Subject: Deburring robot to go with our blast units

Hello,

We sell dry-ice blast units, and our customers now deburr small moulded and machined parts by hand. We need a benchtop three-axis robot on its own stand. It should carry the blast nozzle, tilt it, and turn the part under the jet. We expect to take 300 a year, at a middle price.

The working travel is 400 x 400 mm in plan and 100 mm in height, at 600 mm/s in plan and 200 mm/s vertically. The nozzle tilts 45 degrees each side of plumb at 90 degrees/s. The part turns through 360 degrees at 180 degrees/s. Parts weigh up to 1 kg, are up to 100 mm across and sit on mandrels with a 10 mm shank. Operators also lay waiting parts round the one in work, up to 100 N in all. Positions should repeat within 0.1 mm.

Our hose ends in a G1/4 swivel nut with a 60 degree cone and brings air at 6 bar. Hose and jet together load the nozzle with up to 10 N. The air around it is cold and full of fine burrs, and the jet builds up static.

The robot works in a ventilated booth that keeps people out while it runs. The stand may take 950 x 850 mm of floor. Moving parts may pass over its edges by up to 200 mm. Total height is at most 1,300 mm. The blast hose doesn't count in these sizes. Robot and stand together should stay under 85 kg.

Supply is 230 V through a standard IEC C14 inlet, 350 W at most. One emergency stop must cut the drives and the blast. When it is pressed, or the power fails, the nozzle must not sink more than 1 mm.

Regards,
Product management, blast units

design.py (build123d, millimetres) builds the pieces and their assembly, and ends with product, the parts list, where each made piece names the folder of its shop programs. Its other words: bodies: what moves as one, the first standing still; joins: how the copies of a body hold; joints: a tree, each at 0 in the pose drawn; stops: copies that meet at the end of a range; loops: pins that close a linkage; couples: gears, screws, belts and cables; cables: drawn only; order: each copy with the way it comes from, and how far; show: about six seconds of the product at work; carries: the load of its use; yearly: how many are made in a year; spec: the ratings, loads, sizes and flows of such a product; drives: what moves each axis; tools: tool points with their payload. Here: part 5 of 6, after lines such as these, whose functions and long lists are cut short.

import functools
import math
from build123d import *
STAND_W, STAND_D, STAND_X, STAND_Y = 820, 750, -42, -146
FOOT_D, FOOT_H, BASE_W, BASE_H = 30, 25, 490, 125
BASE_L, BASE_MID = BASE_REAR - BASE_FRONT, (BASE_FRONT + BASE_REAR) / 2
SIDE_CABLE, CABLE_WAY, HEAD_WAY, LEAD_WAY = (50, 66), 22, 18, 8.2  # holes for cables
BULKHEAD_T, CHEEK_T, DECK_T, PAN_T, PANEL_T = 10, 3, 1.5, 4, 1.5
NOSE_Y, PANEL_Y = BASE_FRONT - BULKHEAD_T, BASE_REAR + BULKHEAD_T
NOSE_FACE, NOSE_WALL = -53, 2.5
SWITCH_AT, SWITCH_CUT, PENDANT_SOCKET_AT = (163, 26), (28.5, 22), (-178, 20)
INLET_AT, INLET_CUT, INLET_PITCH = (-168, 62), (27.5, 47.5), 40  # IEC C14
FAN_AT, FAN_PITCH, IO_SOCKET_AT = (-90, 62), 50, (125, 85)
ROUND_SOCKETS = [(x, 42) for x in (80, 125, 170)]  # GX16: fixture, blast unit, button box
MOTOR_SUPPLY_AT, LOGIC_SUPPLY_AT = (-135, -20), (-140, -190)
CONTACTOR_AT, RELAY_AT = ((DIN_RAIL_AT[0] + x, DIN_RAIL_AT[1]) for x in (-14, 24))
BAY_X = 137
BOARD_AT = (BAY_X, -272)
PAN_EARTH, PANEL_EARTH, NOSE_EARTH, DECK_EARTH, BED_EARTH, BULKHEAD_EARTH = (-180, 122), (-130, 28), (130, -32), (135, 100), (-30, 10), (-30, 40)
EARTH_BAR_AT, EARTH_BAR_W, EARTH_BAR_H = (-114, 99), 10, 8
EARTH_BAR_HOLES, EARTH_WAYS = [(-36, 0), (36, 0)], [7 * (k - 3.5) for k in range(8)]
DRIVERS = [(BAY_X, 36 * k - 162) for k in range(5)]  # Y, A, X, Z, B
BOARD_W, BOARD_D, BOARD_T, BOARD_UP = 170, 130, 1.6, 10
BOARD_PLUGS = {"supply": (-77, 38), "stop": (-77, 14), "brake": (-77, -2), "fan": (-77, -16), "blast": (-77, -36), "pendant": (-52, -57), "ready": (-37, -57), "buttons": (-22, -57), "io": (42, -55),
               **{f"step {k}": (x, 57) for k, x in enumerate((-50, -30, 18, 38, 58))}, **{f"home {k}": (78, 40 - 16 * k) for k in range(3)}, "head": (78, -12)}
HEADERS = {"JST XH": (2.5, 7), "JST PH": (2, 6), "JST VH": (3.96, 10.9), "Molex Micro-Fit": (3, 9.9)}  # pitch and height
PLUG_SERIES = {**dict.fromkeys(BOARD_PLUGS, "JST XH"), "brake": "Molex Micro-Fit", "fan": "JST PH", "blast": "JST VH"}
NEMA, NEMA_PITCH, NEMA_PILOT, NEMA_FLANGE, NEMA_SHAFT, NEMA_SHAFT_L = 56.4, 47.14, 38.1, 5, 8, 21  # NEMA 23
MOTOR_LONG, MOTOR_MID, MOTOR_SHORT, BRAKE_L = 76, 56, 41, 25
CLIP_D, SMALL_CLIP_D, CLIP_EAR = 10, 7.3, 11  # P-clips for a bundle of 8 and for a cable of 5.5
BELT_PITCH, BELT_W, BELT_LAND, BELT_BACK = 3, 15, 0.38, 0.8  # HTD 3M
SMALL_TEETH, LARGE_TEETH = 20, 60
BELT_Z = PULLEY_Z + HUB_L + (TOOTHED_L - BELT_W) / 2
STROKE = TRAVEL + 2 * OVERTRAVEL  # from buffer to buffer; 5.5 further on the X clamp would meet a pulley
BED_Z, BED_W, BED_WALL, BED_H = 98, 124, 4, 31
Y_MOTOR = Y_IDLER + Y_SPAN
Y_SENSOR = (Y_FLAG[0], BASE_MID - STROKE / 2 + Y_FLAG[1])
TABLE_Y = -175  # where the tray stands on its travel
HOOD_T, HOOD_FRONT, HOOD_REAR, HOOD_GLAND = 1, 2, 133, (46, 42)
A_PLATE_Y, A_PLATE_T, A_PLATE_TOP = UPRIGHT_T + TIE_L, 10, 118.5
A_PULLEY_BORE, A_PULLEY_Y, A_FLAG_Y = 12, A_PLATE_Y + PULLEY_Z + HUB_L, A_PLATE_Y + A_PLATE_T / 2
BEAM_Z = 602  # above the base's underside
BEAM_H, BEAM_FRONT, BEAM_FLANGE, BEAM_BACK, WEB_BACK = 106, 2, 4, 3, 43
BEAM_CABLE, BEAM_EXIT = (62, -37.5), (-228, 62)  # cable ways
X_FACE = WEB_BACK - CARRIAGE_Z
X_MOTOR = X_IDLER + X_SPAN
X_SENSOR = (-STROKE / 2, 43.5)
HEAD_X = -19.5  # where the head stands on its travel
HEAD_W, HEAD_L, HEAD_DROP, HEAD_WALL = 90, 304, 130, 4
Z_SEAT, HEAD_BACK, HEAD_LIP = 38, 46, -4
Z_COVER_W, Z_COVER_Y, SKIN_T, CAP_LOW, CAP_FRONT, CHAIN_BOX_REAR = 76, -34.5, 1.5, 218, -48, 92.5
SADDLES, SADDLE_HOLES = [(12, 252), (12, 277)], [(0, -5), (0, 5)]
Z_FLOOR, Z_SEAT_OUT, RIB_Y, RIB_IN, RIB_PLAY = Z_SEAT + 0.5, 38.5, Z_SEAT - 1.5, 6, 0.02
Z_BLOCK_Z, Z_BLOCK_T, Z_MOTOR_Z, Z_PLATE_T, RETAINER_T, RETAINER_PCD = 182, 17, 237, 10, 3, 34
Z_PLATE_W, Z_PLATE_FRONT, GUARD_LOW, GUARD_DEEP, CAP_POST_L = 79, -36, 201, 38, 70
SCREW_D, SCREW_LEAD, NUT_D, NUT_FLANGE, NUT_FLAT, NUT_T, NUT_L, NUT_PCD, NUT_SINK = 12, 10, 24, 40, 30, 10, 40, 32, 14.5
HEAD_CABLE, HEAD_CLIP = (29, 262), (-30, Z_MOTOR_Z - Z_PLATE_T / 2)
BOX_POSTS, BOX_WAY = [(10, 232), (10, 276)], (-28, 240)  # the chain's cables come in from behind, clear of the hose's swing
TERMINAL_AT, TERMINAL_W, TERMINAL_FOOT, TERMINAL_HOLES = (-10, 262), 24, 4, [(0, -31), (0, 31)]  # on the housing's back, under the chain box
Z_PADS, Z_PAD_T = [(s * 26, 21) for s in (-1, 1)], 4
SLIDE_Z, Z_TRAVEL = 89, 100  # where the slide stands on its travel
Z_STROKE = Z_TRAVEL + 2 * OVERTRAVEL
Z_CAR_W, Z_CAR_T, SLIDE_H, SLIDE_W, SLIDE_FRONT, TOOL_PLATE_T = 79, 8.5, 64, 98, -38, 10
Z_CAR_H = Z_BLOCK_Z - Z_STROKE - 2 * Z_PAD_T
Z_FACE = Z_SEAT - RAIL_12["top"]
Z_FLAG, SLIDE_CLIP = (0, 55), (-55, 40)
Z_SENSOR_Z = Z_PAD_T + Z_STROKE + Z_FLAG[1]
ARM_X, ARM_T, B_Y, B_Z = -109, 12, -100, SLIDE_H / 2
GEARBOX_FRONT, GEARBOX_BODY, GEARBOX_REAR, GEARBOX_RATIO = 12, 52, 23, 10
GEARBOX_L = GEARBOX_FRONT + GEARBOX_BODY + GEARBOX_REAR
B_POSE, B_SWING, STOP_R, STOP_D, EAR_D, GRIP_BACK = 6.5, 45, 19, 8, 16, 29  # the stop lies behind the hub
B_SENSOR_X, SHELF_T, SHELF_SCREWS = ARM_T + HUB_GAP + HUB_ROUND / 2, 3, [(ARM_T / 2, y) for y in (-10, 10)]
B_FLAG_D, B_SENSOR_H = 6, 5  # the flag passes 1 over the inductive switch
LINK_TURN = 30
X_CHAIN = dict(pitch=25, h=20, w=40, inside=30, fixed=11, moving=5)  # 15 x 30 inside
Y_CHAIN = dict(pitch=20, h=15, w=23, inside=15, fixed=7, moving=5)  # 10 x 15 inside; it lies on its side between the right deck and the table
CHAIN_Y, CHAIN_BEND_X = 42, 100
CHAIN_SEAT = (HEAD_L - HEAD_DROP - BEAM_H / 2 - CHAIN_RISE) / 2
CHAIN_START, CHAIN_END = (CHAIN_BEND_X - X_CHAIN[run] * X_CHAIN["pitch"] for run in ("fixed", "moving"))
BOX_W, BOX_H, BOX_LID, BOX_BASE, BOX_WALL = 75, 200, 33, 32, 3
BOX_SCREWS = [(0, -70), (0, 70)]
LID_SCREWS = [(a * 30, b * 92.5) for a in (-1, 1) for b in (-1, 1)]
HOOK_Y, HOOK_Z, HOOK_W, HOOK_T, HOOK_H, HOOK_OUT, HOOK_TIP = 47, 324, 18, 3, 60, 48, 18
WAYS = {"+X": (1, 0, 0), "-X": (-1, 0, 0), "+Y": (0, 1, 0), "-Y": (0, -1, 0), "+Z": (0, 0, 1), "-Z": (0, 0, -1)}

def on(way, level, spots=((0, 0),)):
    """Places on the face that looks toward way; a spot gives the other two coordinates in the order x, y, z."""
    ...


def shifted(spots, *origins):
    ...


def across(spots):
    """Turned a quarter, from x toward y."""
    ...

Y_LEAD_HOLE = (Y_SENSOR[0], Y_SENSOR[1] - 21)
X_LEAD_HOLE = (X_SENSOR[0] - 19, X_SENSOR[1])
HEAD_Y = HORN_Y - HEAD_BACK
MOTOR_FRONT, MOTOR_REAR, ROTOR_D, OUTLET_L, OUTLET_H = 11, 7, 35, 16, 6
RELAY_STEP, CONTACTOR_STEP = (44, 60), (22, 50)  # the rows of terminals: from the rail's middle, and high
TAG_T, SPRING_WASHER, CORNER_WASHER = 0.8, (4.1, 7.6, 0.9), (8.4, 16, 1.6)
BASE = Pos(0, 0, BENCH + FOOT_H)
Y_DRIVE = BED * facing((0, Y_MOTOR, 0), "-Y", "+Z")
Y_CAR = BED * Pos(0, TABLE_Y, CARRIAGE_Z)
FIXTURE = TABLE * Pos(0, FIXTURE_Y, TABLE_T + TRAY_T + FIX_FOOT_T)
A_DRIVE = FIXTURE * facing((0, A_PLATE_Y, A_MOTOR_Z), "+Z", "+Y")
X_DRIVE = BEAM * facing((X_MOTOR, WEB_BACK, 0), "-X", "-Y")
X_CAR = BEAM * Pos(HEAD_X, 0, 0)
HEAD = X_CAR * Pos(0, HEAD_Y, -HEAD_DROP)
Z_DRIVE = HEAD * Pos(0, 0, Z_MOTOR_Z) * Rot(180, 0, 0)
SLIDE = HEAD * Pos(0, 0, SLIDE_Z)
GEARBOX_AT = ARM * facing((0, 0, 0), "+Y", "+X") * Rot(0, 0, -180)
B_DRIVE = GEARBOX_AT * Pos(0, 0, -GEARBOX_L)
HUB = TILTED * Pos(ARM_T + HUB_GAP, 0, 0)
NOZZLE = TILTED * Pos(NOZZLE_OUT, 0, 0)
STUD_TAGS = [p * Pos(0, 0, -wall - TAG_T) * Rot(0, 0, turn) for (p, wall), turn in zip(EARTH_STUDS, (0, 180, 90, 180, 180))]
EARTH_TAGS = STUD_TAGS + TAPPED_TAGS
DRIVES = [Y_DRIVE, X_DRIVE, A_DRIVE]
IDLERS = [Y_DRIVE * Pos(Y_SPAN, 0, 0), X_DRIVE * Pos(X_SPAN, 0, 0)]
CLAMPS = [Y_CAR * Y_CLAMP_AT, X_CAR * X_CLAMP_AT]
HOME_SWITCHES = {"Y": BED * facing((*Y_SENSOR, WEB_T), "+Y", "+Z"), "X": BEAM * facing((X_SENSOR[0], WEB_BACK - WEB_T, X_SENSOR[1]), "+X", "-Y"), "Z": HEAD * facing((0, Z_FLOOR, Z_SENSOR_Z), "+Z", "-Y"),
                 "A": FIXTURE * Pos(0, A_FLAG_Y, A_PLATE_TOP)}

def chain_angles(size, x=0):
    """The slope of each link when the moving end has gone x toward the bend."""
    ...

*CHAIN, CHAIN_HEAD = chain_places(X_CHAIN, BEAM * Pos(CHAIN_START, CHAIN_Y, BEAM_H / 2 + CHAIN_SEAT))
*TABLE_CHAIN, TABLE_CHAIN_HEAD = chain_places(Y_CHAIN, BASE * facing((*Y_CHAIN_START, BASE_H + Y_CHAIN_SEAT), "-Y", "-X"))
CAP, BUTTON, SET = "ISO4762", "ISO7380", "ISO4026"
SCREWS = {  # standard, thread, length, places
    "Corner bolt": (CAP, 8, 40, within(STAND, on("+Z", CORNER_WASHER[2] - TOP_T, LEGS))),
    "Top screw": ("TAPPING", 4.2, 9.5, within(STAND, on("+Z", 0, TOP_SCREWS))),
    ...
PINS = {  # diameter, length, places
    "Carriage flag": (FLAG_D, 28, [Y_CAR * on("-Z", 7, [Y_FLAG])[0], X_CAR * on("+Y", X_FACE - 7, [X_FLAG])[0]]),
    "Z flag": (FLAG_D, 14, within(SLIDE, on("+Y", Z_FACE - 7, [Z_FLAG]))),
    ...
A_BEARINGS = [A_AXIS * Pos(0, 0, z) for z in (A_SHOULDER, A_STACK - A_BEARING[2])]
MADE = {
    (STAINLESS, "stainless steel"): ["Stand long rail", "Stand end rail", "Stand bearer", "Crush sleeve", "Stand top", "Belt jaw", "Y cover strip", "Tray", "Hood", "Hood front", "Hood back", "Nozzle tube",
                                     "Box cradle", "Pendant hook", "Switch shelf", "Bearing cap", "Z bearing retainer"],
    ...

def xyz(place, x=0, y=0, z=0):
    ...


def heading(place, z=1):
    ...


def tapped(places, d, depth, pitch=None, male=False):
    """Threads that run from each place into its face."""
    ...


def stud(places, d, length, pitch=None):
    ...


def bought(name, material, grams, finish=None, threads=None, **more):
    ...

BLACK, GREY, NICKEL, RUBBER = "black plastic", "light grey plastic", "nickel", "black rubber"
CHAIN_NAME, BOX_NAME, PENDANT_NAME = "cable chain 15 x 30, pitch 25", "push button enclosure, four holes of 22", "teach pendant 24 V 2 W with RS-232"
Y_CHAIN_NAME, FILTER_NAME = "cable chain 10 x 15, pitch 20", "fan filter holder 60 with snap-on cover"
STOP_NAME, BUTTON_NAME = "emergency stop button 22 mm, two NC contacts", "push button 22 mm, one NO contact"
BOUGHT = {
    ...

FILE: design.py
    **{f"Y chain {part}": bought(Y_CHAIN_NAME, "PA6", 3, BLACK) for part in ("link", "foot", "head")},
    "Button box base": bought(BOX_NAME, "ABS", 110, GREY, tapped(on("-Z", 0, BOX_SCREWS), 4, 9.5) + tapped(on("+Z", BOX_BASE, LID_SCREWS), 3, 10)),
    "Button box lid": bought(BOX_NAME, "ABS", 105, "#e9c62b plastic"),
    "Emergency stop body": bought(STOP_NAME, "PA6", 14, "chrome", stud(on("+Z", 0), 22, 18, 1)),
    "Emergency stop head": bought(STOP_NAME, "PA6", 16, "#d8324a plastic"),
    "Push button body": bought(BUTTON_NAME, "PA6", 14, "chrome", stud(on("+Z", 0), 22, 18, 1)),
    "Reset button": bought(BUTTON_NAME, "PA6", 3, "#1f9ad0 plastic"),
    "Start button": bought(BUTTON_NAME, "PA6", 3, "#1aa27c plastic"),
    "Pause button": bought(BUTTON_NAME, "PA6", 3, "#d8324a plastic"),
    "Contact block": bought("contact block with mounting collar, 22 mm", "PA6", 26, BLACK, tapped(on("+Z", 0), 22, 18, 1)),
    "Pendant front": bought(PENDANT_NAME, "ABS", 200, "#dd9a55 plastic"),
    "Pendant back": bought(PENDANT_NAME, "ABS", 220, BLACK),
    **{name: {"bought": f"TAPPING {d}x{length}" if kind == "TAPPING" else f"{kind} M{d}x{length}", **({"finish": "stainless steel"} if kind == BUTTON or name == "Corner bolt" else {})}
       for name, (kind, d, length, _) in SCREWS.items()},
    **{name: {"bought": f"ISO2338 {d}x{length}"} for name, (d, length, _) in PINS.items()},
}
PIECES = {**{name: {"folder": name.lower().replace(" ", "_"), "material": material, "finish": finish} for (material, finish), names in MADE.items() for name in names}, **BOUGHT}


# ================================================================ Product: what moves and what holds

def some(name, *numbers):
    """Copies by number; without numbers all screws or pins of that name, or the only copy."""
    count = len({**SCREWS, **PINS}[name][-1]) if name in SCREWS or name in PINS else 1
    return [f"{name}-{k}" for k in numbers or range(1, count + 1)]


def upto(name, count):
    return some(name, *range(1, count + 1))


def named(*names):
    return [copy for name in names for copy in ([name] if name[0] == "@" or name.rpartition("-")[2].isdigit() else some(name))]


def belt_grip(k):
    return some("Belt clamp", k) + some("Belt jaw", k) + some("Carriage flag", k) + some("Clamp screw", 2 * k - 1, 2 * k) + some("Jaw screw", 2 * k - 1, 2 * k)


SWITCHES = upto("Home switch", len(HOME_SWITCHES)) + ["Tilt switch-1"]


def home(k):
    return [SWITCHES[k - 1]] + some("Switch screw", 2 * k - 1, 2 * k)


def motor_screws(k):
    return range(4 * k - 3, 4 * k + 1)


CHAINS = {"x": (X_CHAIN, CHAIN, "Chain link"), "y": (Y_CHAIN, TABLE_CHAIN, "Y chain link")}
BODIES = {
    "frame": [],
    "table": [*upto("Y rail block", 4), *belt_grip(1), *home(4), *upto("Tie bar", 4), *upto("Spindle bearing outer", 2), *upto("A motor nut", 4),
              *named("Y carriage", "Y block screw", "Table", "Table screw", "Tray", "Fixture foot", "Foot screw", "Foot dowel", "Upright", "Upright screw", "Upright dowel", "Tie screw", "A motor plate",
                     "Cartridge", "Cartridge screw", "Lip seal", "Outer spacer", "Bearing cap", "Bearing cap screw", "A belt", "Motor case-2", "Motor stator-2", "A motor screw", "Hood", "Hood front",
                     "Hood back", "Hood screw", "Cable gland", "Gland nut-1", "Y chain head", "Y chain screw-3", "Y chain screw-4", "Small cable clip-1", "Clip screw-3")],
    "y rotor": named("Y motor rotor", "Motor pulley-1", "Pulley set screw, thread lock-1"),
    "y idler": ["Idler-1"],
    "spindle": [*upto("Spindle bearing inner", 2), *named("Spindle", "Inner spacer", "Spindle lock nut, thread lock", "Spindle pulley", "Spindle set screw, thread lock", "A flag", "Workpiece clamp", "Workpiece clamp screw", "Mandrel set screw")],
    "a rotor": ["Motor rotor-2", "Motor pulley-3", "Pulley set screw, thread lock-3"],
    "head": [*upto("X rail block", 4), *belt_grip(2), *home(3), *upto("Z rail", 2), *upto("Z buffer", 4), *upto("Thrust bearing outer", 2), *upto("Chain box post", 2), *upto("Cable saddle", 2), *some("Motor screw", *motor_screws(3)),
             *named("X carriage", "X block screw", "Housing dowel", "Housing screw", "Z housing", "Z end plate", "End plate screw", "Z bearing block", "Z bearing retainer", "Retainer screw", "Z motor plate",
                    "Z mount screw", "Z cover", "Z cover screw", "Motor cap", "Motor cap screw", "Cap post", "Chain head screw", "Cable clip-1", "Clip screw-1", "Chain box", "Chain box screw", "Terminal strip", "Terminal strip screw", "Cable bush-2", "Housing bush", "Z rail screw", "Tail bearing outer",
                    "Z motor case", "Z motor stator", "Z brake", "Chain head", "Saddle screw", "End plate dowel", "Tail cover", "Tail cover screw")],
    "x rotor": ["Motor rotor-1", "Motor pulley-2", "Pulley set screw, thread lock-2"],
    "x idler": ["Idler-2"],
    "z screw": [*upto("Thrust bearing inner", 2), *named("Ball screw", "Tail bearing inner", "Screw lock nut, thread lock", "Coupling", "Coupling set screw, thread lock", "Z motor rotor")],
    "slide": [*upto("Z rail block", 4), *home(5), *some("Motor screw", *motor_screws(4)),
              *named("Z carriage", "Z block screw", "Z flag", "Nut bridge", "Bridge screw", "Ball nut", "Ball nut screw", "Tool plate", "Tool plate screw", "Tilt arm", "Arm screw", "Arm dowel", "Switch shelf",
                     "Shelf screw", "Cable clip-2", "Clip screw-2", "Gearbox case", "Gearbox ring", "Gearbox screw", "Tilt motor case", "Tilt motor stator", "Tilt brake")],
    "nozzle": named("Gearbox output", "Key", "Nozzle hub", "Hub set screw, thread lock", "Tilt stop pin", "B flag", "Nozzle clamp cap", "Nozzle clamp screw", "Nozzle barrel", "Nozzle tube", "Hose fitting"),
    "b rotor": named("Tilt motor rotor", "Gearbox input", "Gearbox set screw, thread lock"),
    **{f"{axis} link {k}": [f"{piece}-{k}"] for axis, (_, places, piece) in CHAINS.items() for k in range(1, len(places) + 1)},
}


def pairs(kind, firsts, seconds):
    return [[a, b, kind] for a, b in zip(firsts, seconds)]


JOINS = [
    *pairs("weld", upto("Leg plate", 8), upto("Stand leg", 4) * 2),
    *pairs("weld", some("Long stretcher", 1, 2, 1, 2) + some("End stretcher", 1, 1, 2, 2), upto("Stand leg", 4) * 2),
    *pairs("weld", some("Stand end rail", 1, 1, 2, 2) + some("Stand bearer", 1, 1, 2, 2), upto("Stand long rail", 2) * 4),
    *pairs("weld", upto("Crush sleeve", 4), some("Stand long rail", 2, 1, 2, 1)),
    *pairs("weld", named("Hood front", "Hood back"), ["Hood-1"] * 2),
    ["Nozzle tube-1", "Nozzle barrel-1", "solder"],  # brazed with a torch and silver filler
    *pairs("press", named("Carriage flag", "Z flag", "A flag", "B flag", "Tilt stop pin", "Arm dowel"), named("Y carriage", "X carriage", "Z carriage", "Spindle", "Nozzle hub", "Nozzle hub", "Tilt arm")),
    *pairs("press", named("Housing dowel", "Beam dowel", "Foot dowel", "Upright dowel"), ["X carriage-1"] * 2 + ["Beam-1"] * 4 + ["Table-1"] * 2 + ["Upright-1"] * 2),
    *pairs("press", named("Column dowel", "End plate dowel"), ["Left side profile-1"] * 2 + ["Right side profile-1"] * 2 + ["Z housing-1"] * 2),
    ["Lip seal-1", "Cartridge-1", "press"], ["Tail bearing inner-1", "Ball screw-1", "press"],
    *pairs("glue", upto("Z buffer", 4), ["Z end plate-1"] * 2 + ["Z bearing block-1"] * 2),
    ["Safety relay-1", "DIN rail-1", "snap"], ["Contactor-1", "DIN rail-1", "snap"], ["Power switch-1", "Nose-1", "snap"],
    *pairs("press", named("Side bush") + upto("Cable bush", 2) + upto("Column bush", 2) + upto("Lead bush", 2) + named("Housing bush"),
           named("Right side profile", "Beam", "Chain box", "Right column", "Right column", "Y bed", "Beam", "Z housing")),
    ["Pendant plug-1", "Pendant socket-1", "press"],  # the friction of its contacts holds it, and it pulls off by hand
    *pairs("rests", upto("Rubber foot", 4), ["Stand top-1"] * 4),
    ["Nozzle clamp cap-1", "Nozzle barrel-1", "clamp"], ["Pendant front-1", "Pendant hook-1", "rests"],
]


def hinge(name, parent, child, place, **more):
    return {"name": name, "type": "hinge", "on": parent, "moves": child, "at": xyz(place), "axis": heading(place), **more}


def slide(name, parent, child, place, way, travel):
    return {"name": name, "type": "slide", "on": parent, "moves": child, "at": xyz(place), "axis": WAYS[way], "range": travel}


def link_bend(size, k, x=0):
    """The angle between link k and the one before."""
    angles = [0] + chain_angles(size, x)
    return angles[k] - angles[k - 1]


def chain_hinges(axis):
    size, places, _ = CHAINS[axis]
    return [hinge(f"{axis} chain {k}", f"{axis} link {k - 1}" if k > 1 else "frame", f"{axis} link {k}", place * Rot(90, 0, 0),
                  range=[-link_bend(size, k) - (k > size["fixed"]), LINK_TURN + 1 - link_bend(size, k)], limp=True) for k, place in enumerate(places, 1)]


# From buffer to buffer; the controller works within TRAVEL and Z_TRAVEL, and so stays OVERTRAVEL short of each
Y_RANGE = [BASE_MID - TABLE_Y + s * STROKE / 2 for s in (-1, 1)]
X_RANGE = [s * STROKE / 2 - HEAD_X for s in (-1, 1)]
Z_RANGE = [Z_PAD_T - SLIDE_Z, Z_PAD_T + Z_STROKE - SLIDE_Z]
B_RANGE = [s * B_SWING - B_POSE for s in (-1, 1)]
BELT_RATIO = 360 / (SMALL_TEETH * BELT_PITCH)  # degrees of the motor a mm
# The fixture has no stop: its range is the controller's. The tilt stop pin meets the ends of its slot a degree outside the range
# With the slide low and the table forward the nozzle can reach the hood; the controller keeps it out of that zone
JOINTS = [
    slide("y", "frame", "table", Y_CAR, "+Y", Y_RANGE), slide("x", "frame", "head", X_CAR * Pos(0, X_FACE, 0), "+X", X_RANGE), slide("z", "head", "slide", SLIDE * Pos(0, Z_FACE, Z_CAR_H / 2), "+Z", Z_RANGE),
    hinge("a", "table", "spindle", A_BEARINGS[0], range=[-180, 180]), hinge("b", "slide", "nozzle", GEARBOX_AT, range=B_RANGE),
    hinge("y motor", "frame", "y rotor", Y_DRIVE), hinge("y idler", "frame", "y idler", IDLERS[0] * Pos(0, 0, BELT_Z)),
    hinge("x motor", "frame", "x rotor", X_DRIVE), hinge("x idler", "frame", "x idler", IDLERS[1] * Pos(0, 0, BELT_Z)),
    hinge("z motor", "head", "z screw", Z_DRIVE), hinge("a motor", "table", "a rotor", A_DRIVE), hinge("b motor", "slide", "b rotor", B_DRIVE),
    *chain_hinges("x"), *chain_hinges("y"),
]
COUPLES = [
    {"follows": "y motor", "drive": "y", "ratio": BELT_RATIO, "between": ["Motor pulley-1", "Belt clamp-1"], "belt": "Y belt-1"},
    {"follows": "y idler", "drive": "y motor", "ratio": 1, "between": ["Idler-1", "Motor pulley-1"], "belt": "Y belt-1"},
    {"follows": "x motor", "drive": "x", "ratio": BELT_RATIO, "between": ["Motor pulley-2", "Belt clamp-2"], "belt": "X belt-1"},
    {"follows": "x idler", "drive": "x motor", "ratio": 1, "between": ["Idler-2", "Motor pulley-2"], "belt": "X belt-1"},
    {"follows": "z motor", "drive": "z", "ratio": 360 / SCREW_LEAD, "between": ["Ball screw-1", "Ball nut-1"], "unit": True},
    {"follows": "a motor", "drive": "a", "ratio": LARGE_TEETH / SMALL_TEETH, "between": ["Motor pulley-3", "Spindle pulley-1"], "belt": "A belt-1"},
    {"follows": "b motor", "drive": "b", "ratio": GEARBOX_RATIO, "between": ["Gearbox input-1", "Gearbox output-1"], "unit": True},
]
STOPS = [{"joint": joint, "at": at, "between": [mover, stop]} for joint, ends, mover, stops in (
    ("y", Y_RANGE, "Y carriage-1", some("Y buffer", 1, 3)), ("x", X_RANGE, "X carriage-1", some("X buffer", 1, 3)), ("z", Z_RANGE, "Z carriage-1", some("Z buffer", 1, 3))) for at, stop in zip(ends, stops)]
# Open-loop steppers: peak is three quarters of the holding torque at most, rated what is left at full speed
DRIVEN = [
    {"joint": "y", "by": named("Y motor stator", "Y motor rotor"), "rated": 65, "peak": 130, "speed": 600},
    {"joint": "x", "by": ["Motor stator-1", "Motor rotor-1"], "rated": 55, "peak": 90, "speed": 600},
    {"joint": "z", "by": named("Z motor stator", "Z motor rotor"), "rated": 150, "peak": 255, "speed": 200, "brake": True},
    {"joint": "a", "by": ["Motor stator-2", "Motor rotor-2"], "rated": 1.8, "peak": 2.6, "speed": 180},
    {"joint": "b", "by": named("Tilt motor stator", "Tilt motor rotor"), "rated": 5, "peak": 13.5, "speed": 90, "brake": True},
]


# ================================================================ Product: order of assembly

def put(way, travel, *names):
    return {"put": named(*names), "from": WAYS.get(way, way) if isinstance(way, str) else way, "travel": travel}


def first(*names):
    return {"put": named(*names)}


def group(name, *steps):
    return {"group": name, "steps": list(steps)}


def fit(name, *numbers, travel=None):
    """Screws or pins, each along its own axis: one step for each direction."""
    *_, length, places = {**SCREWS, **PINS}[name]
    ways = {}
    for k in numbers or range(1, len(places) + 1):
        ways.setdefault(tuple(heading(places[k - 1])), []).append(f"{name}-{k}")
    return [put(list(way), travel or length + 30, *names) for way, names in ways.items()]


def motor(prefix, k=1):
    return [f"{prefix} {part}-{k}" for part in ("case", "stator", "rotor")]


def belt_drive(name, parts, k):
    return group(name, first(*parts), put(heading(DRIVES[k - 1]), 40, f"Motor pulley-{k}"), *fit("Pulley set screw, thread lock", k))


def carriage(name, plate, k):
    return group(name, first(plate), *fit("Carriage flag", k))


def clamped_belt(name, k):
    """The clamp goes down between the belt's two runs and sideways into its teeth; the jaw follows from outside."""
    up, out = heading(CLAMPS[k - 1], 40), CLAMPS[k - 1] * Rot(-90, 0, 0)
    return [wound(name), {"put": [f"Belt clamp-{k}"], "path": [heading(out, -1.5), up]}, {"put": [f"Belt jaw-{k}"], "path": [heading(out, 3), up]}, *fit("Jaw screw", 2 * k - 1, 2 * k)]


def earth(k):
    tag, washer = f"Earth tag-{k}", f"Earth washer-{k}"
    if k > len(STUD_TAGS):
        return [put(heading(EARTH_TAGS[k - 1]), 20, name) for name in (tag, washer)] + fit("Earth screw", k)
    return fit("Earth screw", k) + [put(heading(EARTH_TAGS[k - 1], -1), 10, name) for name in (tag, washer, f"Earth nut-{k}")]


def switch(k, way):
    return [put(way, 60, SWITCHES[k - 1]), *fit("Switch screw", 2 * k - 1, 2 * k)]


def clipped_in(*names):
    """A chain's links are sprung into each other."""
    return [{"put": [name], "in_place": "opened"} for name in names]


def wound(name):
    """An endless belt is laid slack over its pulleys, and then tightened."""
    return {"put": named(name), "in_place": "wound"}


def rings(name, k=1):
    return [f"{name} inner-{k}", f"{name} outer-{k}"]


STAND_STEPS = [
    first("Stand leg-1"), put("+X", 50, "Long stretcher-1"), put("+Y", 50, "End stretcher-1"), put("+X", 50, "Stand leg-3"), put("+Y", 50, "Stand leg-2"),
    put("+X", 50, "Long stretcher-2"), put("+Y", 50, "End stretcher-2"), put("+Z", 320, "Stand leg-4"),
    put("-Z", 20, *upto("Leg plate", 4)), put("+Z", 20, *some("Leg plate", 5, 6, 7, 8)), put("-Z", 30, *upto("Levelling foot", 4)),
    group("top frame", first("Stand long rail-1"), put("+Z", 40, *upto("Stand end rail", 2)), put("+Z", 40, *upto("Stand bearer", 2)), put("+Z", 40, "Stand long rail-2"),
          put("-Z", 40, *upto("Crush sleeve", 4))),
    put("+Z", 50, "@top frame"), put("+Z", 20, *upto("Corner washer", 4)), *fit("Corner bolt"), put("+Z", 20, "Stand top"), *fit("Top screw"), put("+Z", 40, "Hose coupling"), put("-Z", 30, "Hose coupling nut"),
]
BASE_STEPS = [
    belt_drive("y drive", motor("Y motor"), 1), carriage("y carriage", "Y carriage-1", 1),
    group("y axis", first("Y bed"), put("-Z", 40, "@y drive"), *fit("Motor screw", *motor_screws(1), travel=90),
          put("+Z", 40, "Idler foot-1"), put("+Z", 40, "Idler-1", "Idler bearings-1"), put("-Z", 20, "Tension block-1"), *fit("Idler screw", 1), *clamped_belt("Y belt", 1),
          put("+Z", 30, *upto("Y rail", 2)), *fit("Y rail screw"), put("+Y", 400, *upto("Y rail block", 4)), *switch(1, "+Z"), put("+Z", 40, "Lead bush-1"), *earth(6)),
    group("pan", first("Floor pan"), put("+Z", 20, "Motor supply", "Logic supply", "DIN rail", "Earth bar", *upto("Stepper driver", 5), *upto("Board standoff", 6)), *fit("Motor supply screw"), *fit("Logic supply screw"),
          *fit("Driver screw", travel=100), *fit("DIN rail screw"), *fit("Earth bar screw"), *earth(1), put("+Z", 100, "Safety relay", "Contactor"), put("+Z", 100, "Controller board"), *fit("Board screw")),
    group("rear panel", first("Rear panel"), put("+Y", 60, "Mains inlet", "IO socket", "Fixture socket", "Blast socket", "Button socket", "Filter frame"), put("-Y", 60, "Fan", *upto("Round socket nut", 3)),
          *fit("Inlet screw"), *fit("Fan screw"), *fit("Socket screw", 3, 4), put("-Y", 60, *some("Panel nut", 3, 4, 5, 6)), *earth(2), put("+Y", 20, "Filter mat"), put("+Y", 20, "Filter cover")),
    group("nose", first("Nose"), put("-Y", 50, "Power switch", "Pendant socket"), *fit("Socket screw", 1, 2), put("+Y", 60, *upto("Panel nut", 2)), *earth(3)),
    group("left deck", first("Left deck"), *earth(4)),
    group("right deck", first("Right deck"), *earth(5), put("+Z", 20, "Y chain foot", "Small cable clip-2"), *fit("Y chain screw", 1, 2), *fit("Clip screw", 4), put("-Z", 20, *upto("Deck nut", 3))),
    group("table", first("Table"), *fit("Foot dowel"), put("-Z", 20, "Y chain head", "Small cable clip-1"), *fit("Y chain screw", 3, 4), *fit("Clip screw", 3)),
    group("base", first("Bulkhead-1"), *earth(7), put("+Y", 30, "Right side profile", "Left side profile"), *fit("Frame screw", 1, 2, 3, 4), put("-X", 40, "Side bush-1"), *fit("Column dowel"),
          put("+Z", 160, "@y axis"), *fit("Bed screw", 1, 2), *fit("Jack screw", 1), put("+Y", 170, *upto("Slot nut", 8)),
          put("+Y", 30, "Bulkhead-2"), *fit("Frame screw", 5, 6, 7, 8), *fit("Bed screw", 3, 4), put("+Z", 30, *upto("Y buffer", 4)), *fit("Buffer screw"),
          put("-Z", 110, "@pan"), *fit("Pan screw"), put("-Z", 20, *upto("Rubber foot", 4)), put("+Y", 60, "@rear panel"), *fit("Panel screw"),
          put("-Y", 30, "@nose"), put("-X", 20, "Nose cap-1"), put("+X", 20, "Nose cap-2"), *fit("Nose screw"), put("+Z", 40, "@left deck"), put("+Z", 40, "@right deck"), *fit("Deck screw"),
          put("+Z", 60, "@y carriage"), *fit("Y block screw"), *fit("Clamp screw", 1, 2), put("+Z", 20, "Y cover strip"), *fit("Strip screw"), put("+Z", 30, "@table"), *fit("Table screw"),
          *clipped_in(*upto("Y chain link", len(TABLE_CHAIN))), put("+Z", 20, "Tray")),
    put("+Z", 30, "@base"),
]
FIXTURE_STEPS = [
    group("cartridge", first("Cartridge"), put("-Y", 20, "Lip seal"), put("+Y", 90, *rings("Spindle bearing")), put("+Y", 80, "Inner spacer", "Outer spacer"), put("+Y", 30, *rings("Spindle bearing", 2))),
    belt_drive("a drive", motor("Motor", 2), 3),
    group("a motor plate", first("A motor plate"), put("-Y", 50, "@a drive"), *fit("A motor screw", travel=80), put("+Y", 30, *upto("A motor nut", 4)), *switch(4, "+Z")),
    group("fixture", first("Upright"), put("+Y", 30, "@cartridge"), *fit("Cartridge screw", travel=80), put("+Y", 20, "Bearing cap"), *fit("Bearing cap screw"), put("-Y", 140, "Spindle"), put("+Y", 60, "Spindle lock nut, thread lock"),
          *fit("A flag", travel=170), put("+Y", 130, *upto("Tie bar", 4)), *fit("Tie screw", 1, 2, 3, 4), put("-Z", 140, "@a motor plate"), *fit("Tie screw", 5, 6, 7, 8),
          put("+Y", 40, "Spindle pulley"), *fit("Spindle set screw, thread lock"), wound("A belt"), put("-Y", 20, "Workpiece clamp"), *fit("Workpiece clamp screw"), *fit("Mandrel set screw"),
          *fit("Upright dowel"), put("-Z", 30, "Fixture foot"), *fit("Upright screw")),
    put("+Z", 30, "@fixture"), *fit("Foot screw"),
    group("hood", first("Hood"), put("-Y", 20, "Hood front"), put("+Y", 20, "Hood back"), put("+Y", 30, "Cable gland"), put("-Y", 150, "Gland nut-1")),
    put("+Z", 240, "@hood"), *fit("Hood screw"),
]
BRIDGE_STEPS = [
    belt_drive("x drive", motor("Motor"), 2), carriage("x carriage", "X carriage-1", 2),
    group("x axis", first("Beam"), put("+Y", 100, "@x drive"), *fit("Motor screw", *motor_screws(2), travel=80),
          put("-Y", 50, "Idler foot-2"), put("-Y", 50, "Idler-2", "Idler bearings-2"), put("-X", 40, "Tension block-2"), *fit("Idler screw", 2), *clamped_belt("X belt", 2),
          put("-Y", 40, *upto("X rail", 2)), *fit("X rail screw"), put("-X", 280, *some("X rail block", 2, 4)), put("-X", 280, *some("X rail block", 1, 3)), *switch(2, "-Y"),
          put("-Y", 60, "Lead bush-2"), put("+Z", 20, "Cable bush-1"),
          put("-Y", 60, "@x carriage"), *fit("X block screw"), *fit("Clamp screw", 3, 4), *fit("Housing dowel"), *fit("Beam dowel"), put("+Y", 20, "Beam hatch"), *fit("Hatch screw")),
    group("left column", first("Left column"), put("+X", 20, *some("X buffer", 1, 2))), group("right column", first("Right column"), put("-X", 20, *some("X buffer", 3, 4), *upto("Column bush", 2))),
    put("-X", 30, "@left column"), *fit("Column screw", 1, 2, 3, 4), put("+X", 30, "@x axis"), *fit("Beam screw", 1, 2, 3, 4),
    put("+X", 30, "@right column"), *fit("Column screw", 5, 6, 7, 8), *fit("Beam screw", 5, 6, 7, 8), *fit("Jack screw", 2), put("+Z", 20, *upto("Column cap", 2)), *fit("Column cap screw"),
    put("-Y", 40, *upto("Cover spacer", 2)), put("-Y", 40, "X cover"), *fit("X cover screw"),
]
# The Z axis is built and run in on the bench, and goes on and comes off whole. The bridge's screws are tightened last, so that the nut finds the screw's line
HEAD_STEPS = [
    group("z carriage", first("Z carriage"), *fit("Z flag")),
    group("z bearing", first("Z bearing block"), put("+Z", 30, *rings("Thrust bearing")), put("+Z", 30, *rings("Thrust bearing", 2)), put("+Z", 20, "Z bearing retainer"), *fit("Retainer screw"),
          put("-Z", 20, *some("Z buffer", 3, 4))),
    group("z screw", first("Ball screw", "Ball nut"), put("+Z", 140, "Nut bridge"), *fit("Ball nut screw", travel=130), put("+Z", 50, "@z bearing"), put("+Z", 30, "Screw lock nut, thread lock"), put("+Z", 30, "Coupling"),
          *fit("Coupling set screw, thread lock", 1), put("-Z", 20, *rings("Tail bearing"))),
    group("z end", first("Z end plate"), put("+Z", 20, *upto("Z buffer", 2)), put("-Z", 20, "Tail cover"), *fit("Tail cover screw")),
    group("z motor", first("Z motor plate"), put("+Z", 40, *motor("Z motor"), "Z brake"), *fit("Motor screw", *motor_screws(3), travel=90), put("+Z", 80, "Cap post"), put("-Y", 20, "Cable clip-1"), *fit("Clip screw", 1)),
    group("z axis", first("Z housing"), *fit("End plate dowel"), put("-Y", 60, *upto("Z rail", 2)), *fit("Z rail screw", travel=60),
          put("+Z", 230, *some("Z rail block", 1, 3)), put("+Z", 230, *some("Z rail block", 2, 4)), *switch(3, "-Y"), put("-Y", 60, "@z carriage"), *fit("Z block screw"),
          put("-Y", 70, "@z screw"), *fit("Z mount screw", 1, 2), put("-Z", 30, "@z end"), *fit("End plate screw"), *fit("Bridge screw"),
          put("+Z", 100, "@z motor"), *fit("Z mount screw", 3, 4), *fit("Coupling set screw, thread lock", 2, travel=50), put("+Z", 80, *upto("Cable saddle", 2)), *fit("Saddle screw"),
          put("+Y", 20, "Housing bush", "Terminal strip"), *fit("Terminal strip screw"), put("+Y", 20, *upto("Chain box post", 2))),
    put("-Y", 30, "@z axis"), *fit("Housing screw", travel=90),
    put("-Y", 20, "Z cover"), *fit("Z cover screw"), put("+Y", 60, "Chain box"), *fit("Chain box screw"), put("+Y", 20, "Cable bush-2"), put("+Z", 100, "Motor cap"), *fit("Motor cap screw"),
    put("+Z", 30, "Chain foot"), *fit("Chain foot screw"), *clipped_in(*upto("Chain link", len(CHAIN)), "Chain head-1"), *fit("Chain head screw"),
]
TILT_STEPS = [
    group("tilt drive", first("Gearbox case", "Gearbox ring", "Gearbox output", "Gearbox input"), put("-X", 40, *motor("Tilt motor"), "Tilt brake"), *fit("Motor screw", *motor_screws(4), travel=115), *fit("Gearbox set screw, thread lock")),
    group("hub", first("Nozzle hub"), *fit("Tilt stop pin"), *fit("B flag")),
    group("shelf", first("Switch shelf"), *switch(5, "+Z")),
    group("tilt unit", first("Tilt arm"), *fit("Arm dowel"), put("+Y", 30, "Tool plate"), *fit("Arm screw"), put("+Y", 20, "Cable clip-2"), *fit("Clip screw", 2),
          put("-X", 60, "@tilt drive"), *fit("Gearbox screw"), put(heading(HUB * Rot(90, 0, 0)), 40, "Key"),
          put("+X", 50, "@hub"), *fit("Hub set screw, thread lock"), put("-Z", 30, "@shelf"), *fit("Shelf screw")),
    put("-Y", 30, "@tilt unit"), *fit("Tool plate screw"),
    group("nozzle", first("Nozzle barrel"), put(heading(NOZZLE, -1), 30, "Nozzle tube"), put(heading(NOZZLE), 30, "Hose fitting")),
    put("+X", 150, "@nozzle"), put("+X", 130, "Nozzle clamp cap"), *fit("Nozzle clamp screw"),
]
CONTROL_STEPS = [
    put("+X", 20, "Box cradle", "Pendant hook"), *fit("Cradle screw", travel=100), *fit("Hook screw", travel=60),
    group("box lid", first("Button box lid"), put("-Y", 40, "Emergency stop body", "Emergency stop head"),
          *[put("-Y", 40, f"Push button body-{k}", name) for k, name in enumerate(("Reset button", "Start button", "Pause button"), 1)], put("+Y", 50, *upto("Contact block", 4))),
    group("button box", first("Button box base"), put("-Z", 20, "Box gland"), {"put": ["Gland nut-2"], "path": [[0, 0, 15], [0, -40, 0]]}, put("-Y", 40, "@box lid"), *fit("Lid screw")),
    put("+Z", 240, "@button box"), *fit("Box screw"),
    {"put": named("Pendant front", "Pendant back"), "path": [[0, 0, HOOK_TIP - 2], [80, 0, 0]]},
    put("-Y", 30, "Pendant plug"), put("+Y", 30, "Fixture plug", "Button plug"),
]


# ================================================================ Product: cables

def lay(body, frame, d, *corners):
    """A cable laid in straight runs, with bends of a little over three diameters."""
    points, r = [Vector(xyz(frame, *p)) for p in corners], 3.1 * d
    runs = [(b - a).normalized() for a, b in zip(points, points[1:])]
    way = [(points[0], runs[0])]
    for p, a, b in zip(points[1:], runs, runs[1:]):
        half = math.radians(a.get_angle(b)) / 2
        if half > 0.01:
            way += [(p - a * (r * math.tan(half)), a), (p + (b - a).normalized() * (r / math.cos(half) - r), (a + b).normalized()), (p + b * (r * math.tan(half)), b)]
    return [[body, [round(v, 2) for v in p], [round(v, 4) for v in u]] for p, u in way + [(points[-1], runs[-1])]]


def drape(body, frame, *points):
    """A free cable through all points but the first and the last, which only aim it."""
    p = [Vector(xyz(frame, *q)) for q in points]
    return [[body, [round(v, 2) for v in b], [round(v, 4) for v in ((b - a).normalized() + (c - b).normalized()).normalized()]] for a, b, c in zip(p, p[1:], p[2:])]


def cable(d, finish, *parts):
    return {"d": d, "finish": finish, "through": [point for part in parts for point in part]}


def wire(d, finish, *corners, body="frame", frame=BASE):
    return cable(d, finish, lay(body, frame, d, *corners))


def to_board(plug, high, pin=0):
    """The last two corners of a lead that comes down on a plug of the board; a single wire goes to the PLUS or MINUS pin."""
    at, (pitch, height) = BOARD_PLUGS[plug], HEADERS[PLUG_SERIES[plug]]
    x, y = shifted(across(shifted([at], (0, pin * pitch) if abs(at[0]) > BOARD_W / 2 - 10 else (pin * pitch, 0))), BOARD_AT)[0]
    return (x, y, high), (x, y, PAN_T + BOARD_UP + BOARD_T + height)


def up_column(lane, x, low, high):
    """Through the side profile, up the right column and into the beam."""
    return (190, SIDE_CABLE[0] + lane, low), (x, SIDE_CABLE[0] + lane, low), (x, BEAM_CABLE[0] + lane, BEAM_Z + high)


def in_chain(axis, aside=0):
    size, places, _ = CHAINS[axis]
    return [[f"{axis} link {k}", xyz(place, size["pitch"] / 2, aside), heading(place * Rot(0, 90, 0))] for k, place in enumerate(places, 1)]

def to_head(d, finish, lane, *start):
    """From the base along the beam, through the chain, and down behind the head to its terminal strip; lane is -1, 0 or 1."""
    (exit_x, exit_y), (way_x, way_z) = BEAM_EXIT, BOX_WAY
    y, chain_y, chain_z = exit_y + 6 * lane, CHAIN_Y + 8 * lane, BEAM_Z + BEAM_H / 2 + CHAIN_SEAT
    head_y, head_z, step, pole_z = chain_y - HEAD_Y, HEAD_L - CHAIN_SEAT, 5.6 * lane, TERMINAL_AT[1] + 14 - 8 * lane
    fixed = lay("frame", BASE, d, *start, *up_column(6 * lane, 265.3, 63, -35.5), (-195, y, BEAM_Z - 35.5), (exit_x, y, BEAM_Z + 30), (exit_x, y, chain_z), (-197, chain_y, chain_z), (CHAIN_START - 5, chain_y, chain_z))
    moving = lay("head", HEAD, d, (-12, head_y, head_z), (way_x - 6, head_y, head_z), (way_x, CHAIN_BOX_REAR + 25 + step, way_z - step), (way_x, 62 - step, way_z - step),
                 (way_x, 62 - step, pole_z - 12), (TERMINAL_AT[0] - TERMINAL_W / 2, 62 - step, pole_z))
    return cable(d, finish, fixed, in_chain("x", 8 * lane), moving)


def from_strip(aside, high):
    """From the terminal strip through the housing's wall; its place in the bush."""
    x, z = HEAD_CABLE[0] + aside, HEAD_CABLE[1] + high
    return (TERMINAL_AT[0] + TERMINAL_W / 2, HEAD_BACK + 20, z), (x, HEAD_BACK + 20, z), (x, Z_SEAT, z)


def under_saddle(k, x):
    y, z = SADDLES[k]
    return (x, y + 9, z), (x, y - 12, z)


def to_slide(d, finish, off, *end):
    """Through the head's clip, in a loop that takes the slide's travel, and through the clip behind the tool plate; off: its place in the bundle.
    The loop bows forward, to the right of the plane in which nozzle and hose swing."""
    x, y, z = HEAD_CLIP[0] + off, Z_PLATE_FRONT - CLIP_D / 2, 253 + off
    low_x, low_y = SLIDE_CLIP[0] + off, SLIDE_FRONT + CLIP_D / 2
    return cable(d, finish, lay("head", HEAD, d, *from_strip(1 - off, -4 - off / 3), *under_saddle(0, 37 - off), (37 - off, y, z), (x, y, z), (x, y, CAP_LOW + 6)),
                 drape("head", HEAD, (x, y, CAP_LOW + 6), (x - 1, -46, 212), (x - 3, -60, 206), (x - 6, -82, 204), (x - 8, -96, 198)),
                 drape("slide", SLIDE, (x - 8, -96, 109), (x - 9, -101, 95), (x - 10, -95, 81), (x - 11, -80, 76), (x - 15, -52, 76), (low_x + 4, -38, 71), (low_x, low_y, 58)),
                 lay("slide", SLIDE, d, (low_x, low_y, 58), (low_x, low_y, off - 15), *end))


PLUS, MINUS = -0.5, 0.5  # pins 1 and 2 of a two-pole plug, in pitches from its middle
MAINS, MOTOR_LEAD, SIGNAL, SENSOR_LEAD, HOOK_UP, FAN_LEAD = 2.8, 5.5, 4, 2.5, 1.6, 1.3
BROWN, BLUE, EARTH, RED, GREY_LEAD, WHITE_LEAD = "brown plastic", "blue plastic", "#9ab42d plastic", "red plastic", "grey plastic", "white plastic"
DRIVER_Y, DRIVER_Z = [y for _, y in DRIVERS], PAN_T + 80
SOCKET_Y, SWITCH_Y = PANEL_Y + PANEL_T - 14, NOSE_Y + NOSE_FACE + 20
MOTOR_SUPPLY_PINS = [(MOTOR_SUPPLY_AT[0] + 9.5 * k, MOTOR_SUPPLY_AT[1] + 98.5) for k in range(-4, 5)]  # L, N, earth, three minus, three plus
LOGIC_SUPPLY_PINS = [(LOGIC_SUPPLY_AT[0] + 9.5 * k, LOGIC_SUPPLY_AT[1] + 40.5) for k in range(-2, 3)]  # L, N, earth, minus, plus
PIN_Z, INLET_Y = PAN_T + 20, PANEL_Y + PANEL_T - 45


def over(pin_at, high):
    """A lead's first two corners as it rises from a supply's terminal."""
    return (*pin_at, PIN_Z), (*pin_at, high)


def from_driver(k, x):
    """A motor cable's way up from its plug and back over the row of drivers."""
    return (BAY_X + 32, DRIVER_Y[k], DRIVER_Z + 5), (BAY_X + 32, DRIVER_Y[k], DRIVER_Z + 24), (x, 16, DRIVER_Z + 24)


def to_tag(k, lift):
    """A lead's last two corners as it comes down on the barrel of an earth tag."""
    place = BASE.inverse() * EARTH_TAGS[k - 1]
    return [tuple(xyz(place, 0, 11, -up if k <= len(STUD_TAGS) else TAG_T + up)) for up in (lift, 0)]


def from_bar(way, high):
    x, y, z = EARTH_BAR_AT[0] + EARTH_WAYS[way], EARTH_BAR_AT[1] + EARTH_BAR_W / 2, PAN_T + EARTH_BAR_H / 2
    return (x, y - EARTH_BAR_W / 2 - 2, z), (x, y + 11, z), (x, y + 11, high)


def on_rail(at, step, aside, row, high):
    """A lead's first two corners as it rises from a unit on the DIN rail; row: -1 in front, 1 behind."""
    x, y = at[0] + aside, at[1] + row * step[0]
    return (x, y, PAN_T + step[1]), (x, y, high)


def to_switch(dx):
    """High through the front bulkhead's window, well clear of its edges."""
    return (SWITCH_AT[0] + dx, -380 - dx, 45), (SWITCH_AT[0] + dx, NOSE_Y - 8, 40), (SWITCH_AT[0] + dx, SWITCH_Y, SWITCH_AT[1])


from_relay, from_contactor = functools.partial(on_rail, RELAY_AT, RELAY_STEP), functools.partial(on_rail, CONTACTOR_AT, CONTACTOR_STEP)
POLES = [(BROWN, -14), (BLUE, -5)]
READY_X, Y_RUN = BAY_X - 15, BED_Z - MOTOR_LONG + OUTLET_L / 2
TILT_OUTLET = ARM_X - GEARBOX_L - MOTOR_LONG + OUTLET_L / 2

# Supply rails
#   230 V 4 A: inlet with filter and fuse, two-pole power switch, logic supply; and through two poles of the contactor, the motor supply
#   Earth: the inlet's wire alone on its stud in the bare floor pan; from the earth bar on the pan, one wire a way, to both supplies, rear panel, nose, bed, front bulkhead and both decks
#   Against static: a bond from the rear panel to the stand, the blast hose's wire from there to the nozzle, and a core of the fixture's cable to its hood and the tray; their tags are left off
#   36 V 9.7 A: motor supply to the five drivers, each by its own pair (4.2 A peak each, about 4 A from the rail in all). No contact lies in this rail; the supply starts softly and limits its current
#   24 V 2.2 A: logic supply to the board, which makes 5 V and 3.3 V and feeds brakes, fan, home switches, pendant, safety relay and contactor through its 2 A fuse
# Loads
#   Y, A, X, Z and tilt motors: drivers 1 to 5, by 4 x 0.5 mm2 motor cable; step, direction and enable from the board's plugs "step 0" to "step 4"
#   Z and tilt brakes, 24 V 0.25 A each: one output of the board, by plug "head" and the head's signal cable. A suppressor across each coil lets it grip sooner
#   From the terminal strip the tilt brake's two cores run in its motor's cable, 6 x 0.34 mm2, to the motor's outlet
#   Home switches Y, A, X, Z and tilt: plugs "home 0" to "home 2" and "head"; A by the fixture's cable, Z and tilt by the head's signal cable
#   Start and pause: button socket to plug "buttons". Fan: output "fan". Blast unit: the board's relay, plug "blast", to the blast socket
# Stop circuit
#   Emergency stop, two channels, and reset button: button socket to the safety relay. It closes only when reset is pressed and let go, and only if the contactor's mirror contact, in the reset loop, shows that it has dropped
#   Its first NO contact holds the contactor; the second, on plug "brake", feeds both brakes and the coil of the board's relay; the third lies in series with that relay in the blast unit's trigger
#   Its NC contact reports to plug "stop". The controller then drops its program; after reset it homes and waits for start
#   The drivers' ready outputs lie in series on plug "ready". If one trips or the 36 V fail, two transistors on the board drop the brakes and the blast, whatever the processor does
# A cable of several cores is one line; the ties that bundle the cables, in the base and at the chains' ends, are left off
CABLES = [
    *[wire(MAINS, colour, (INLET_AT[0] + dx, INLET_Y, 70), (INLET_AT[0] + dx, 85, 70), (-190 + dx, 40, 70), (-190 + dx, -380 - dx, 70), (-100, -380 - dx, 60), *to_switch(dx)) for colour, dx in ((BROWN, -8), (BLUE, -4))],
    *[wire(MAINS, colour, *from_contactor(x - 1.5, -1, 66), (CONTACTOR_AT[0] + x, -380 - dx, 66), *to_switch(dx)) for (colour, x), dx in zip(POLES, (8, 4))],
    *[wire(MAINS, colour, *from_contactor(x + 1.5, -1, 78), *over(pin_at, 78)[::-1]) for (colour, x), pin_at in zip(POLES, LOGIC_SUPPLY_PINS)],
    *[wire(MAINS, colour, *from_contactor(x, 1, 66), (pin_at[0], -230, 66), *over(pin_at, 60)[::-1]) for (colour, x), pin_at in zip(POLES, MOTOR_SUPPLY_PINS)],
    wire(MAINS, EARTH, (INLET_AT[0], INLET_Y, 45), (INLET_AT[0], 94, 45), (INLET_AT[0], 94, 24), *to_tag(1, 14)),
    wire(MAINS, EARTH, *from_bar(0, 38), *over(MOTOR_SUPPLY_PINS[2], 38)[::-1]),
    wire(MAINS, EARTH, *from_bar(1, 28), *to_tag(2, 12)),
    wire(MAINS, EARTH, *from_bar(2, 46), (-139, 60, 46), *over(LOGIC_SUPPLY_PINS[2], 46)[::-1]),
    wire(MAINS, EARTH, *from_bar(3, 52), (-200, 30, 52), (-200, -392, 45), (100, -392, 40), (119, -422, 34), *to_tag(3, 18)),
    wire(MAINS, EARTH, *from_bar(4, 100), (-100, 20, 95), (-135, 20, 95), *to_tag(4, 20)),  # with slack to lift the deck
    wire(MAINS, EARTH, *from_bar(5, 44), (-60, 60, 44), (-50, -340, 44), *to_tag(7, 30)),
    wire(MAINS, EARTH, *from_bar(6, 60), *to_tag(6, 30)),
    wire(MAINS, EARTH, *from_bar(7, 70), (-50, 58, 70), (85, 58, 90), *to_tag(5, 20)),
    wire(MAINS, EARTH, (PANEL_EARTH[0], PANEL_Y + PANEL_T + 2, PANEL_EARTH[1]), (PANEL_EARTH[0], 170, PANEL_EARTH[1]), (STAND_X - 20, STAND_Y + 328, -8), (STAND_X - 20, STAND_Y + 328, 3 - FOOT_H)),  # bonds the stand
    *[wire(MAINS, colour, *over(MOTOR_SUPPLY_PINS[pin + k // 2], 80), (68, y + dy, 88), (92, y + dy, 101), (BAY_X + dx, y + dy, 101), (BAY_X + dx, y + dy, DRIVER_Z + 5))
      for k, y in enumerate(DRIVER_Y) for colour, pin, dx, dy in ((BLACK, 3, 15, -2), (RED, 6, 10, 2))],
    *[wire(HOOK_UP, colour, *over(LOGIC_SUPPLY_PINS[k], high), (-70, -280, high), (-15, -280, high), *to_board("supply", high, pin)) for k, colour, high, pin in ((3, BLACK, 42, MINUS), (4, RED, 46, PLUS))],
    wire(SIGNAL, GREY_LEAD, *from_relay(-7, -1, 92), *to_board("stop", 92)),
    wire(SIGNAL, GREY_LEAD, *from_relay(0, -1, 84), *to_board("brake", 84)),
    wire(SIGNAL, GREY_LEAD, *from_relay(-8, 1, 104), *from_contactor(14, 1, 104)[::-1]),  # coil and mirror contact
    wire(HOOK_UP, GREY_LEAD, *to_board("ready", DRIVER_Z, PLUS)[::-1], (READY_X, DRIVER_Y[0] - 25, DRIVER_Z), (READY_X, DRIVER_Y[0] - 6, DRIVER_Z)),
    *[wire(HOOK_UP, GREY_LEAD, (READY_X, a + 6, DRIVER_Z), (READY_X, b - 6, DRIVER_Z)) for a, b in zip(DRIVER_Y, DRIVER_Y[1:])],
    wire(HOOK_UP, GREY_LEAD, (READY_X, DRIVER_Y[-1] + 6, DRIVER_Z), (READY_X, 2, DRIVER_Z), (READY_X - 6, 2, 95), (READY_X - 6, -200, 95), *to_board("ready", 95, MINUS)),
    *[wire(SIGNAL, GREY_LEAD, (BAY_X - 40, y, DRIVER_Z), (BAY_X - 55 - 4.5 * k, y, DRIVER_Z), *to_board(f"step {k}", 60)) for k, y in enumerate(DRIVER_Y)],
    *[wire(FAN_LEAD, colour, (FAN_AT[0] + 30, PANEL_Y - 22, z), (-35, PANEL_Y - 22, z), (-45, 60, z), (-10, -150, z), *to_board("fan", z, pin)) for colour, z, pin in ((RED, 58, PLUS), (BLACK, 54, MINUS))],
    wire(HOOK_UP, BLACK, (ROUND_SOCKETS[1][0] + 3, SOCKET_Y, 42), (ROUND_SOCKETS[1][0] + 3, 30, 30), (50, 15, 30), (50, -300, 45), *to_board("blast", 45, MINUS)),
    wire(HOOK_UP, RED, *from_relay(7, -1, 76), *to_board("blast", 76, PLUS)),
    wire(HOOK_UP, RED, (ROUND_SOCKETS[1][0] - 3, SOCKET_Y, 42), (ROUND_SOCKETS[1][0] - 3, 34, 30), (30, 15, 30), (-15, -150, 70), *from_relay(7, 1, 80)[::-1]),
    wire(SIGNAL, GREY_LEAD, (ROUND_SOCKETS[2][0], SOCKET_Y, 38), (ROUND_SOCKETS[2][0], 25, 20), (20, 5, 20), (-20, -150, 70), *from_relay(0, 1, 85)[::-1]),
    wire(SIGNAL, GREY_LEAD, (ROUND_SOCKETS[2][0], SOCKET_Y, 45), (ROUND_SOCKETS[2][0], 100, 45), (206, 60, 30), (206, -265, 50), *to_board("buttons", 50)),
    wire(MOTOR_LEAD, GREY_LEAD, (IO_SOCKET_AT[0], PANEL_Y + PANEL_T - 9, IO_SOCKET_AT[1]), (IO_SOCKET_AT[0], 100, IO_SOCKET_AT[1]), (204, 20, 100), (204, -180, 70), *to_board("io", 70)),
    wire(SIGNAL, GREY_LEAD, (PENDANT_SOCKET_AT[0], NOSE_Y + NOSE_FACE + 9, PENDANT_SOCKET_AT[1]), (PENDANT_SOCKET_AT[0], -435, 21), (-170, -370, 36), (-60, -368, 40), *to_board("pendant", 45)),
    wire(SENSOR_LEAD, GREY_LEAD, (ROUND_SOCKETS[0][0] + 4, SOCKET_Y, 38), (ROUND_SOCKETS[0][0] + 4, 110, 38), (70, 40, 38), (70, -194, 40), *to_board("home 1", 40)),
    wire(SENSOR_LEAD, GREY_LEAD, (Y_SENSOR[0] + 3.8, Y_SENSOR[1] - 3.5, BED_Z + 14), (Y_SENSOR[0] + 1, Y_LEAD_HOLE[1], BED_Z + 16), (*Y_LEAD_HOLE, 80), *to_board("home 0", 80)),
    wire(MOTOR_LEAD, GREY_LEAD, *from_driver(0, 110), (85, 36, 70), (0, 40, Y_RUN), (0, Y_MOTOR - NEMA / 2 - OUTLET_H, Y_RUN)),
    wire(MOTOR_LEAD, GREY_LEAD, *from_driver(1, 128), (ROUND_SOCKETS[0][0], 90, 44), (ROUND_SOCKETS[0][0], SOCKET_Y, 44)),
    wire(MOTOR_LEAD, GREY_LEAD, *from_driver(2, 148), (148, SIDE_CABLE[0] + 3, 69.5), *up_column(3, 259.3, 69.5, -41.5), (205, 65, BEAM_Z - 41.5), (150, 80, BEAM_Z - 41.5), (150, 93, BEAM_Z), (X_MOTOR - NEMA / 2, 93, BEAM_Z)),
    wire(SENSOR_LEAD, GREY_LEAD, *to_board("home 2", 69.5)[::-1], (201, -194, 69.5), (201, 5, 69.5), (165, 15, 69.5), (165, SIDE_CABLE[0] - 3, 69.5), *up_column(-3, 259.3, 69.5, -41.5), (-170, 52, BEAM_Z - 41.5),
         (-190, 75, BEAM_Z + 20), (X_LEAD_HOLE[0], 75, BEAM_Z + X_SENSOR[1]), (X_LEAD_HOLE[0], 27.5, BEAM_Z + X_SENSOR[1] + 0.5), (X_SENSOR[0] - 3.5, 28, BEAM_Z + X_SENSOR[1] + 3.8)),
    to_head(MOTOR_LEAD, BLACK, 1, *from_driver(3, 158), (158, SIDE_CABLE[0] + 6, 63)),
    to_head(MOTOR_LEAD, BLACK, 0, *from_driver(4, 170), (170, SIDE_CABLE[0], 63)),
    to_head(MOTOR_LEAD, BLACK, -1, *to_board("head", 60)[::-1], (208, -194, 60), (208, 8, 60), (152, 8, 60), (152, SIDE_CABLE[0] - 6, 63)),
    wire(MAINS, GREY_LEAD, *from_strip(4, 3.5), *under_saddle(1, 39.5), (39.5, -39, 274), (10, -39, 274), (10, -NEMA / 2, 274), body="head", frame=HEAD),
    *[wire(SENSOR_LEAD, colour, *from_strip(aside, 5), *under_saddle(1, x), (x, -33, z), (10, -33, z + 3), (10, -20.7, z + 3), body="head", frame=HEAD) for colour, aside, x, z in ((RED, 1, 36.7, 291), (BLACK, -2, 34.1, 287))],
    wire(SENSOR_LEAD, GREY_LEAD, *from_strip(-5, 0)[:2], (HEAD_CABLE[0] - 5, 30, HEAD_CABLE[1]), (0, 30, HEAD_CABLE[1]), (0, RIB_Y, Z_MOTOR_Z), (0, RIB_Y, Z_SENSOR_Z + 12), body="head", frame=HEAD),
    to_slide(MOTOR_LEAD, WHITE_LEAD, -1.25, (-95, -40, -20), (-140, -85, -20), (TILT_OUTLET, B_Y, -20), (TILT_OUTLET, B_Y, B_Z - NEMA / 2 - OUTLET_H)),
    *[wire(HOOK_UP, colour, (TILT_OUTLET - OUTLET_L / 2, B_Y + dy, B_Z - (NEMA + OUTLET_H) / 2), (TILT_OUTLET - OUTLET_L / 2 - 12, B_Y + dy, B_Z - (NEMA + OUTLET_H) / 2),
           (TILT_OUTLET - OUTLET_L / 2 - 12, B_Y + dy, B_Z - 23), body="slide", frame=SLIDE) for colour, dy in ((RED, -1), (BLACK, 1))],  # from the motor's outlet to its brake
    to_slide(SENSOR_LEAD, WHITE_LEAD, 2.75, (ARM_X + B_SENSOR_X, -45, -12), (ARM_X + B_SENSOR_X, -76, B_SENSOR_H / 2), (ARM_X + B_SENSOR_X, B_Y + 12, B_SENSOR_H / 2)),
    wire(SENSOR_LEAD, GREY_LEAD, (12, A_FLAG_Y, A_PLATE_TOP + 1.5), (35, A_FLAG_Y, A_PLATE_TOP + 2), (52, 112, A_PLATE_TOP + 2), (52, 112, HOOD_GLAND[1] + 5), (HOOD_GLAND[0] + 4, HOOD_REAR - 7, HOOD_GLAND[1] + 3), body="table", frame=FIXTURE),
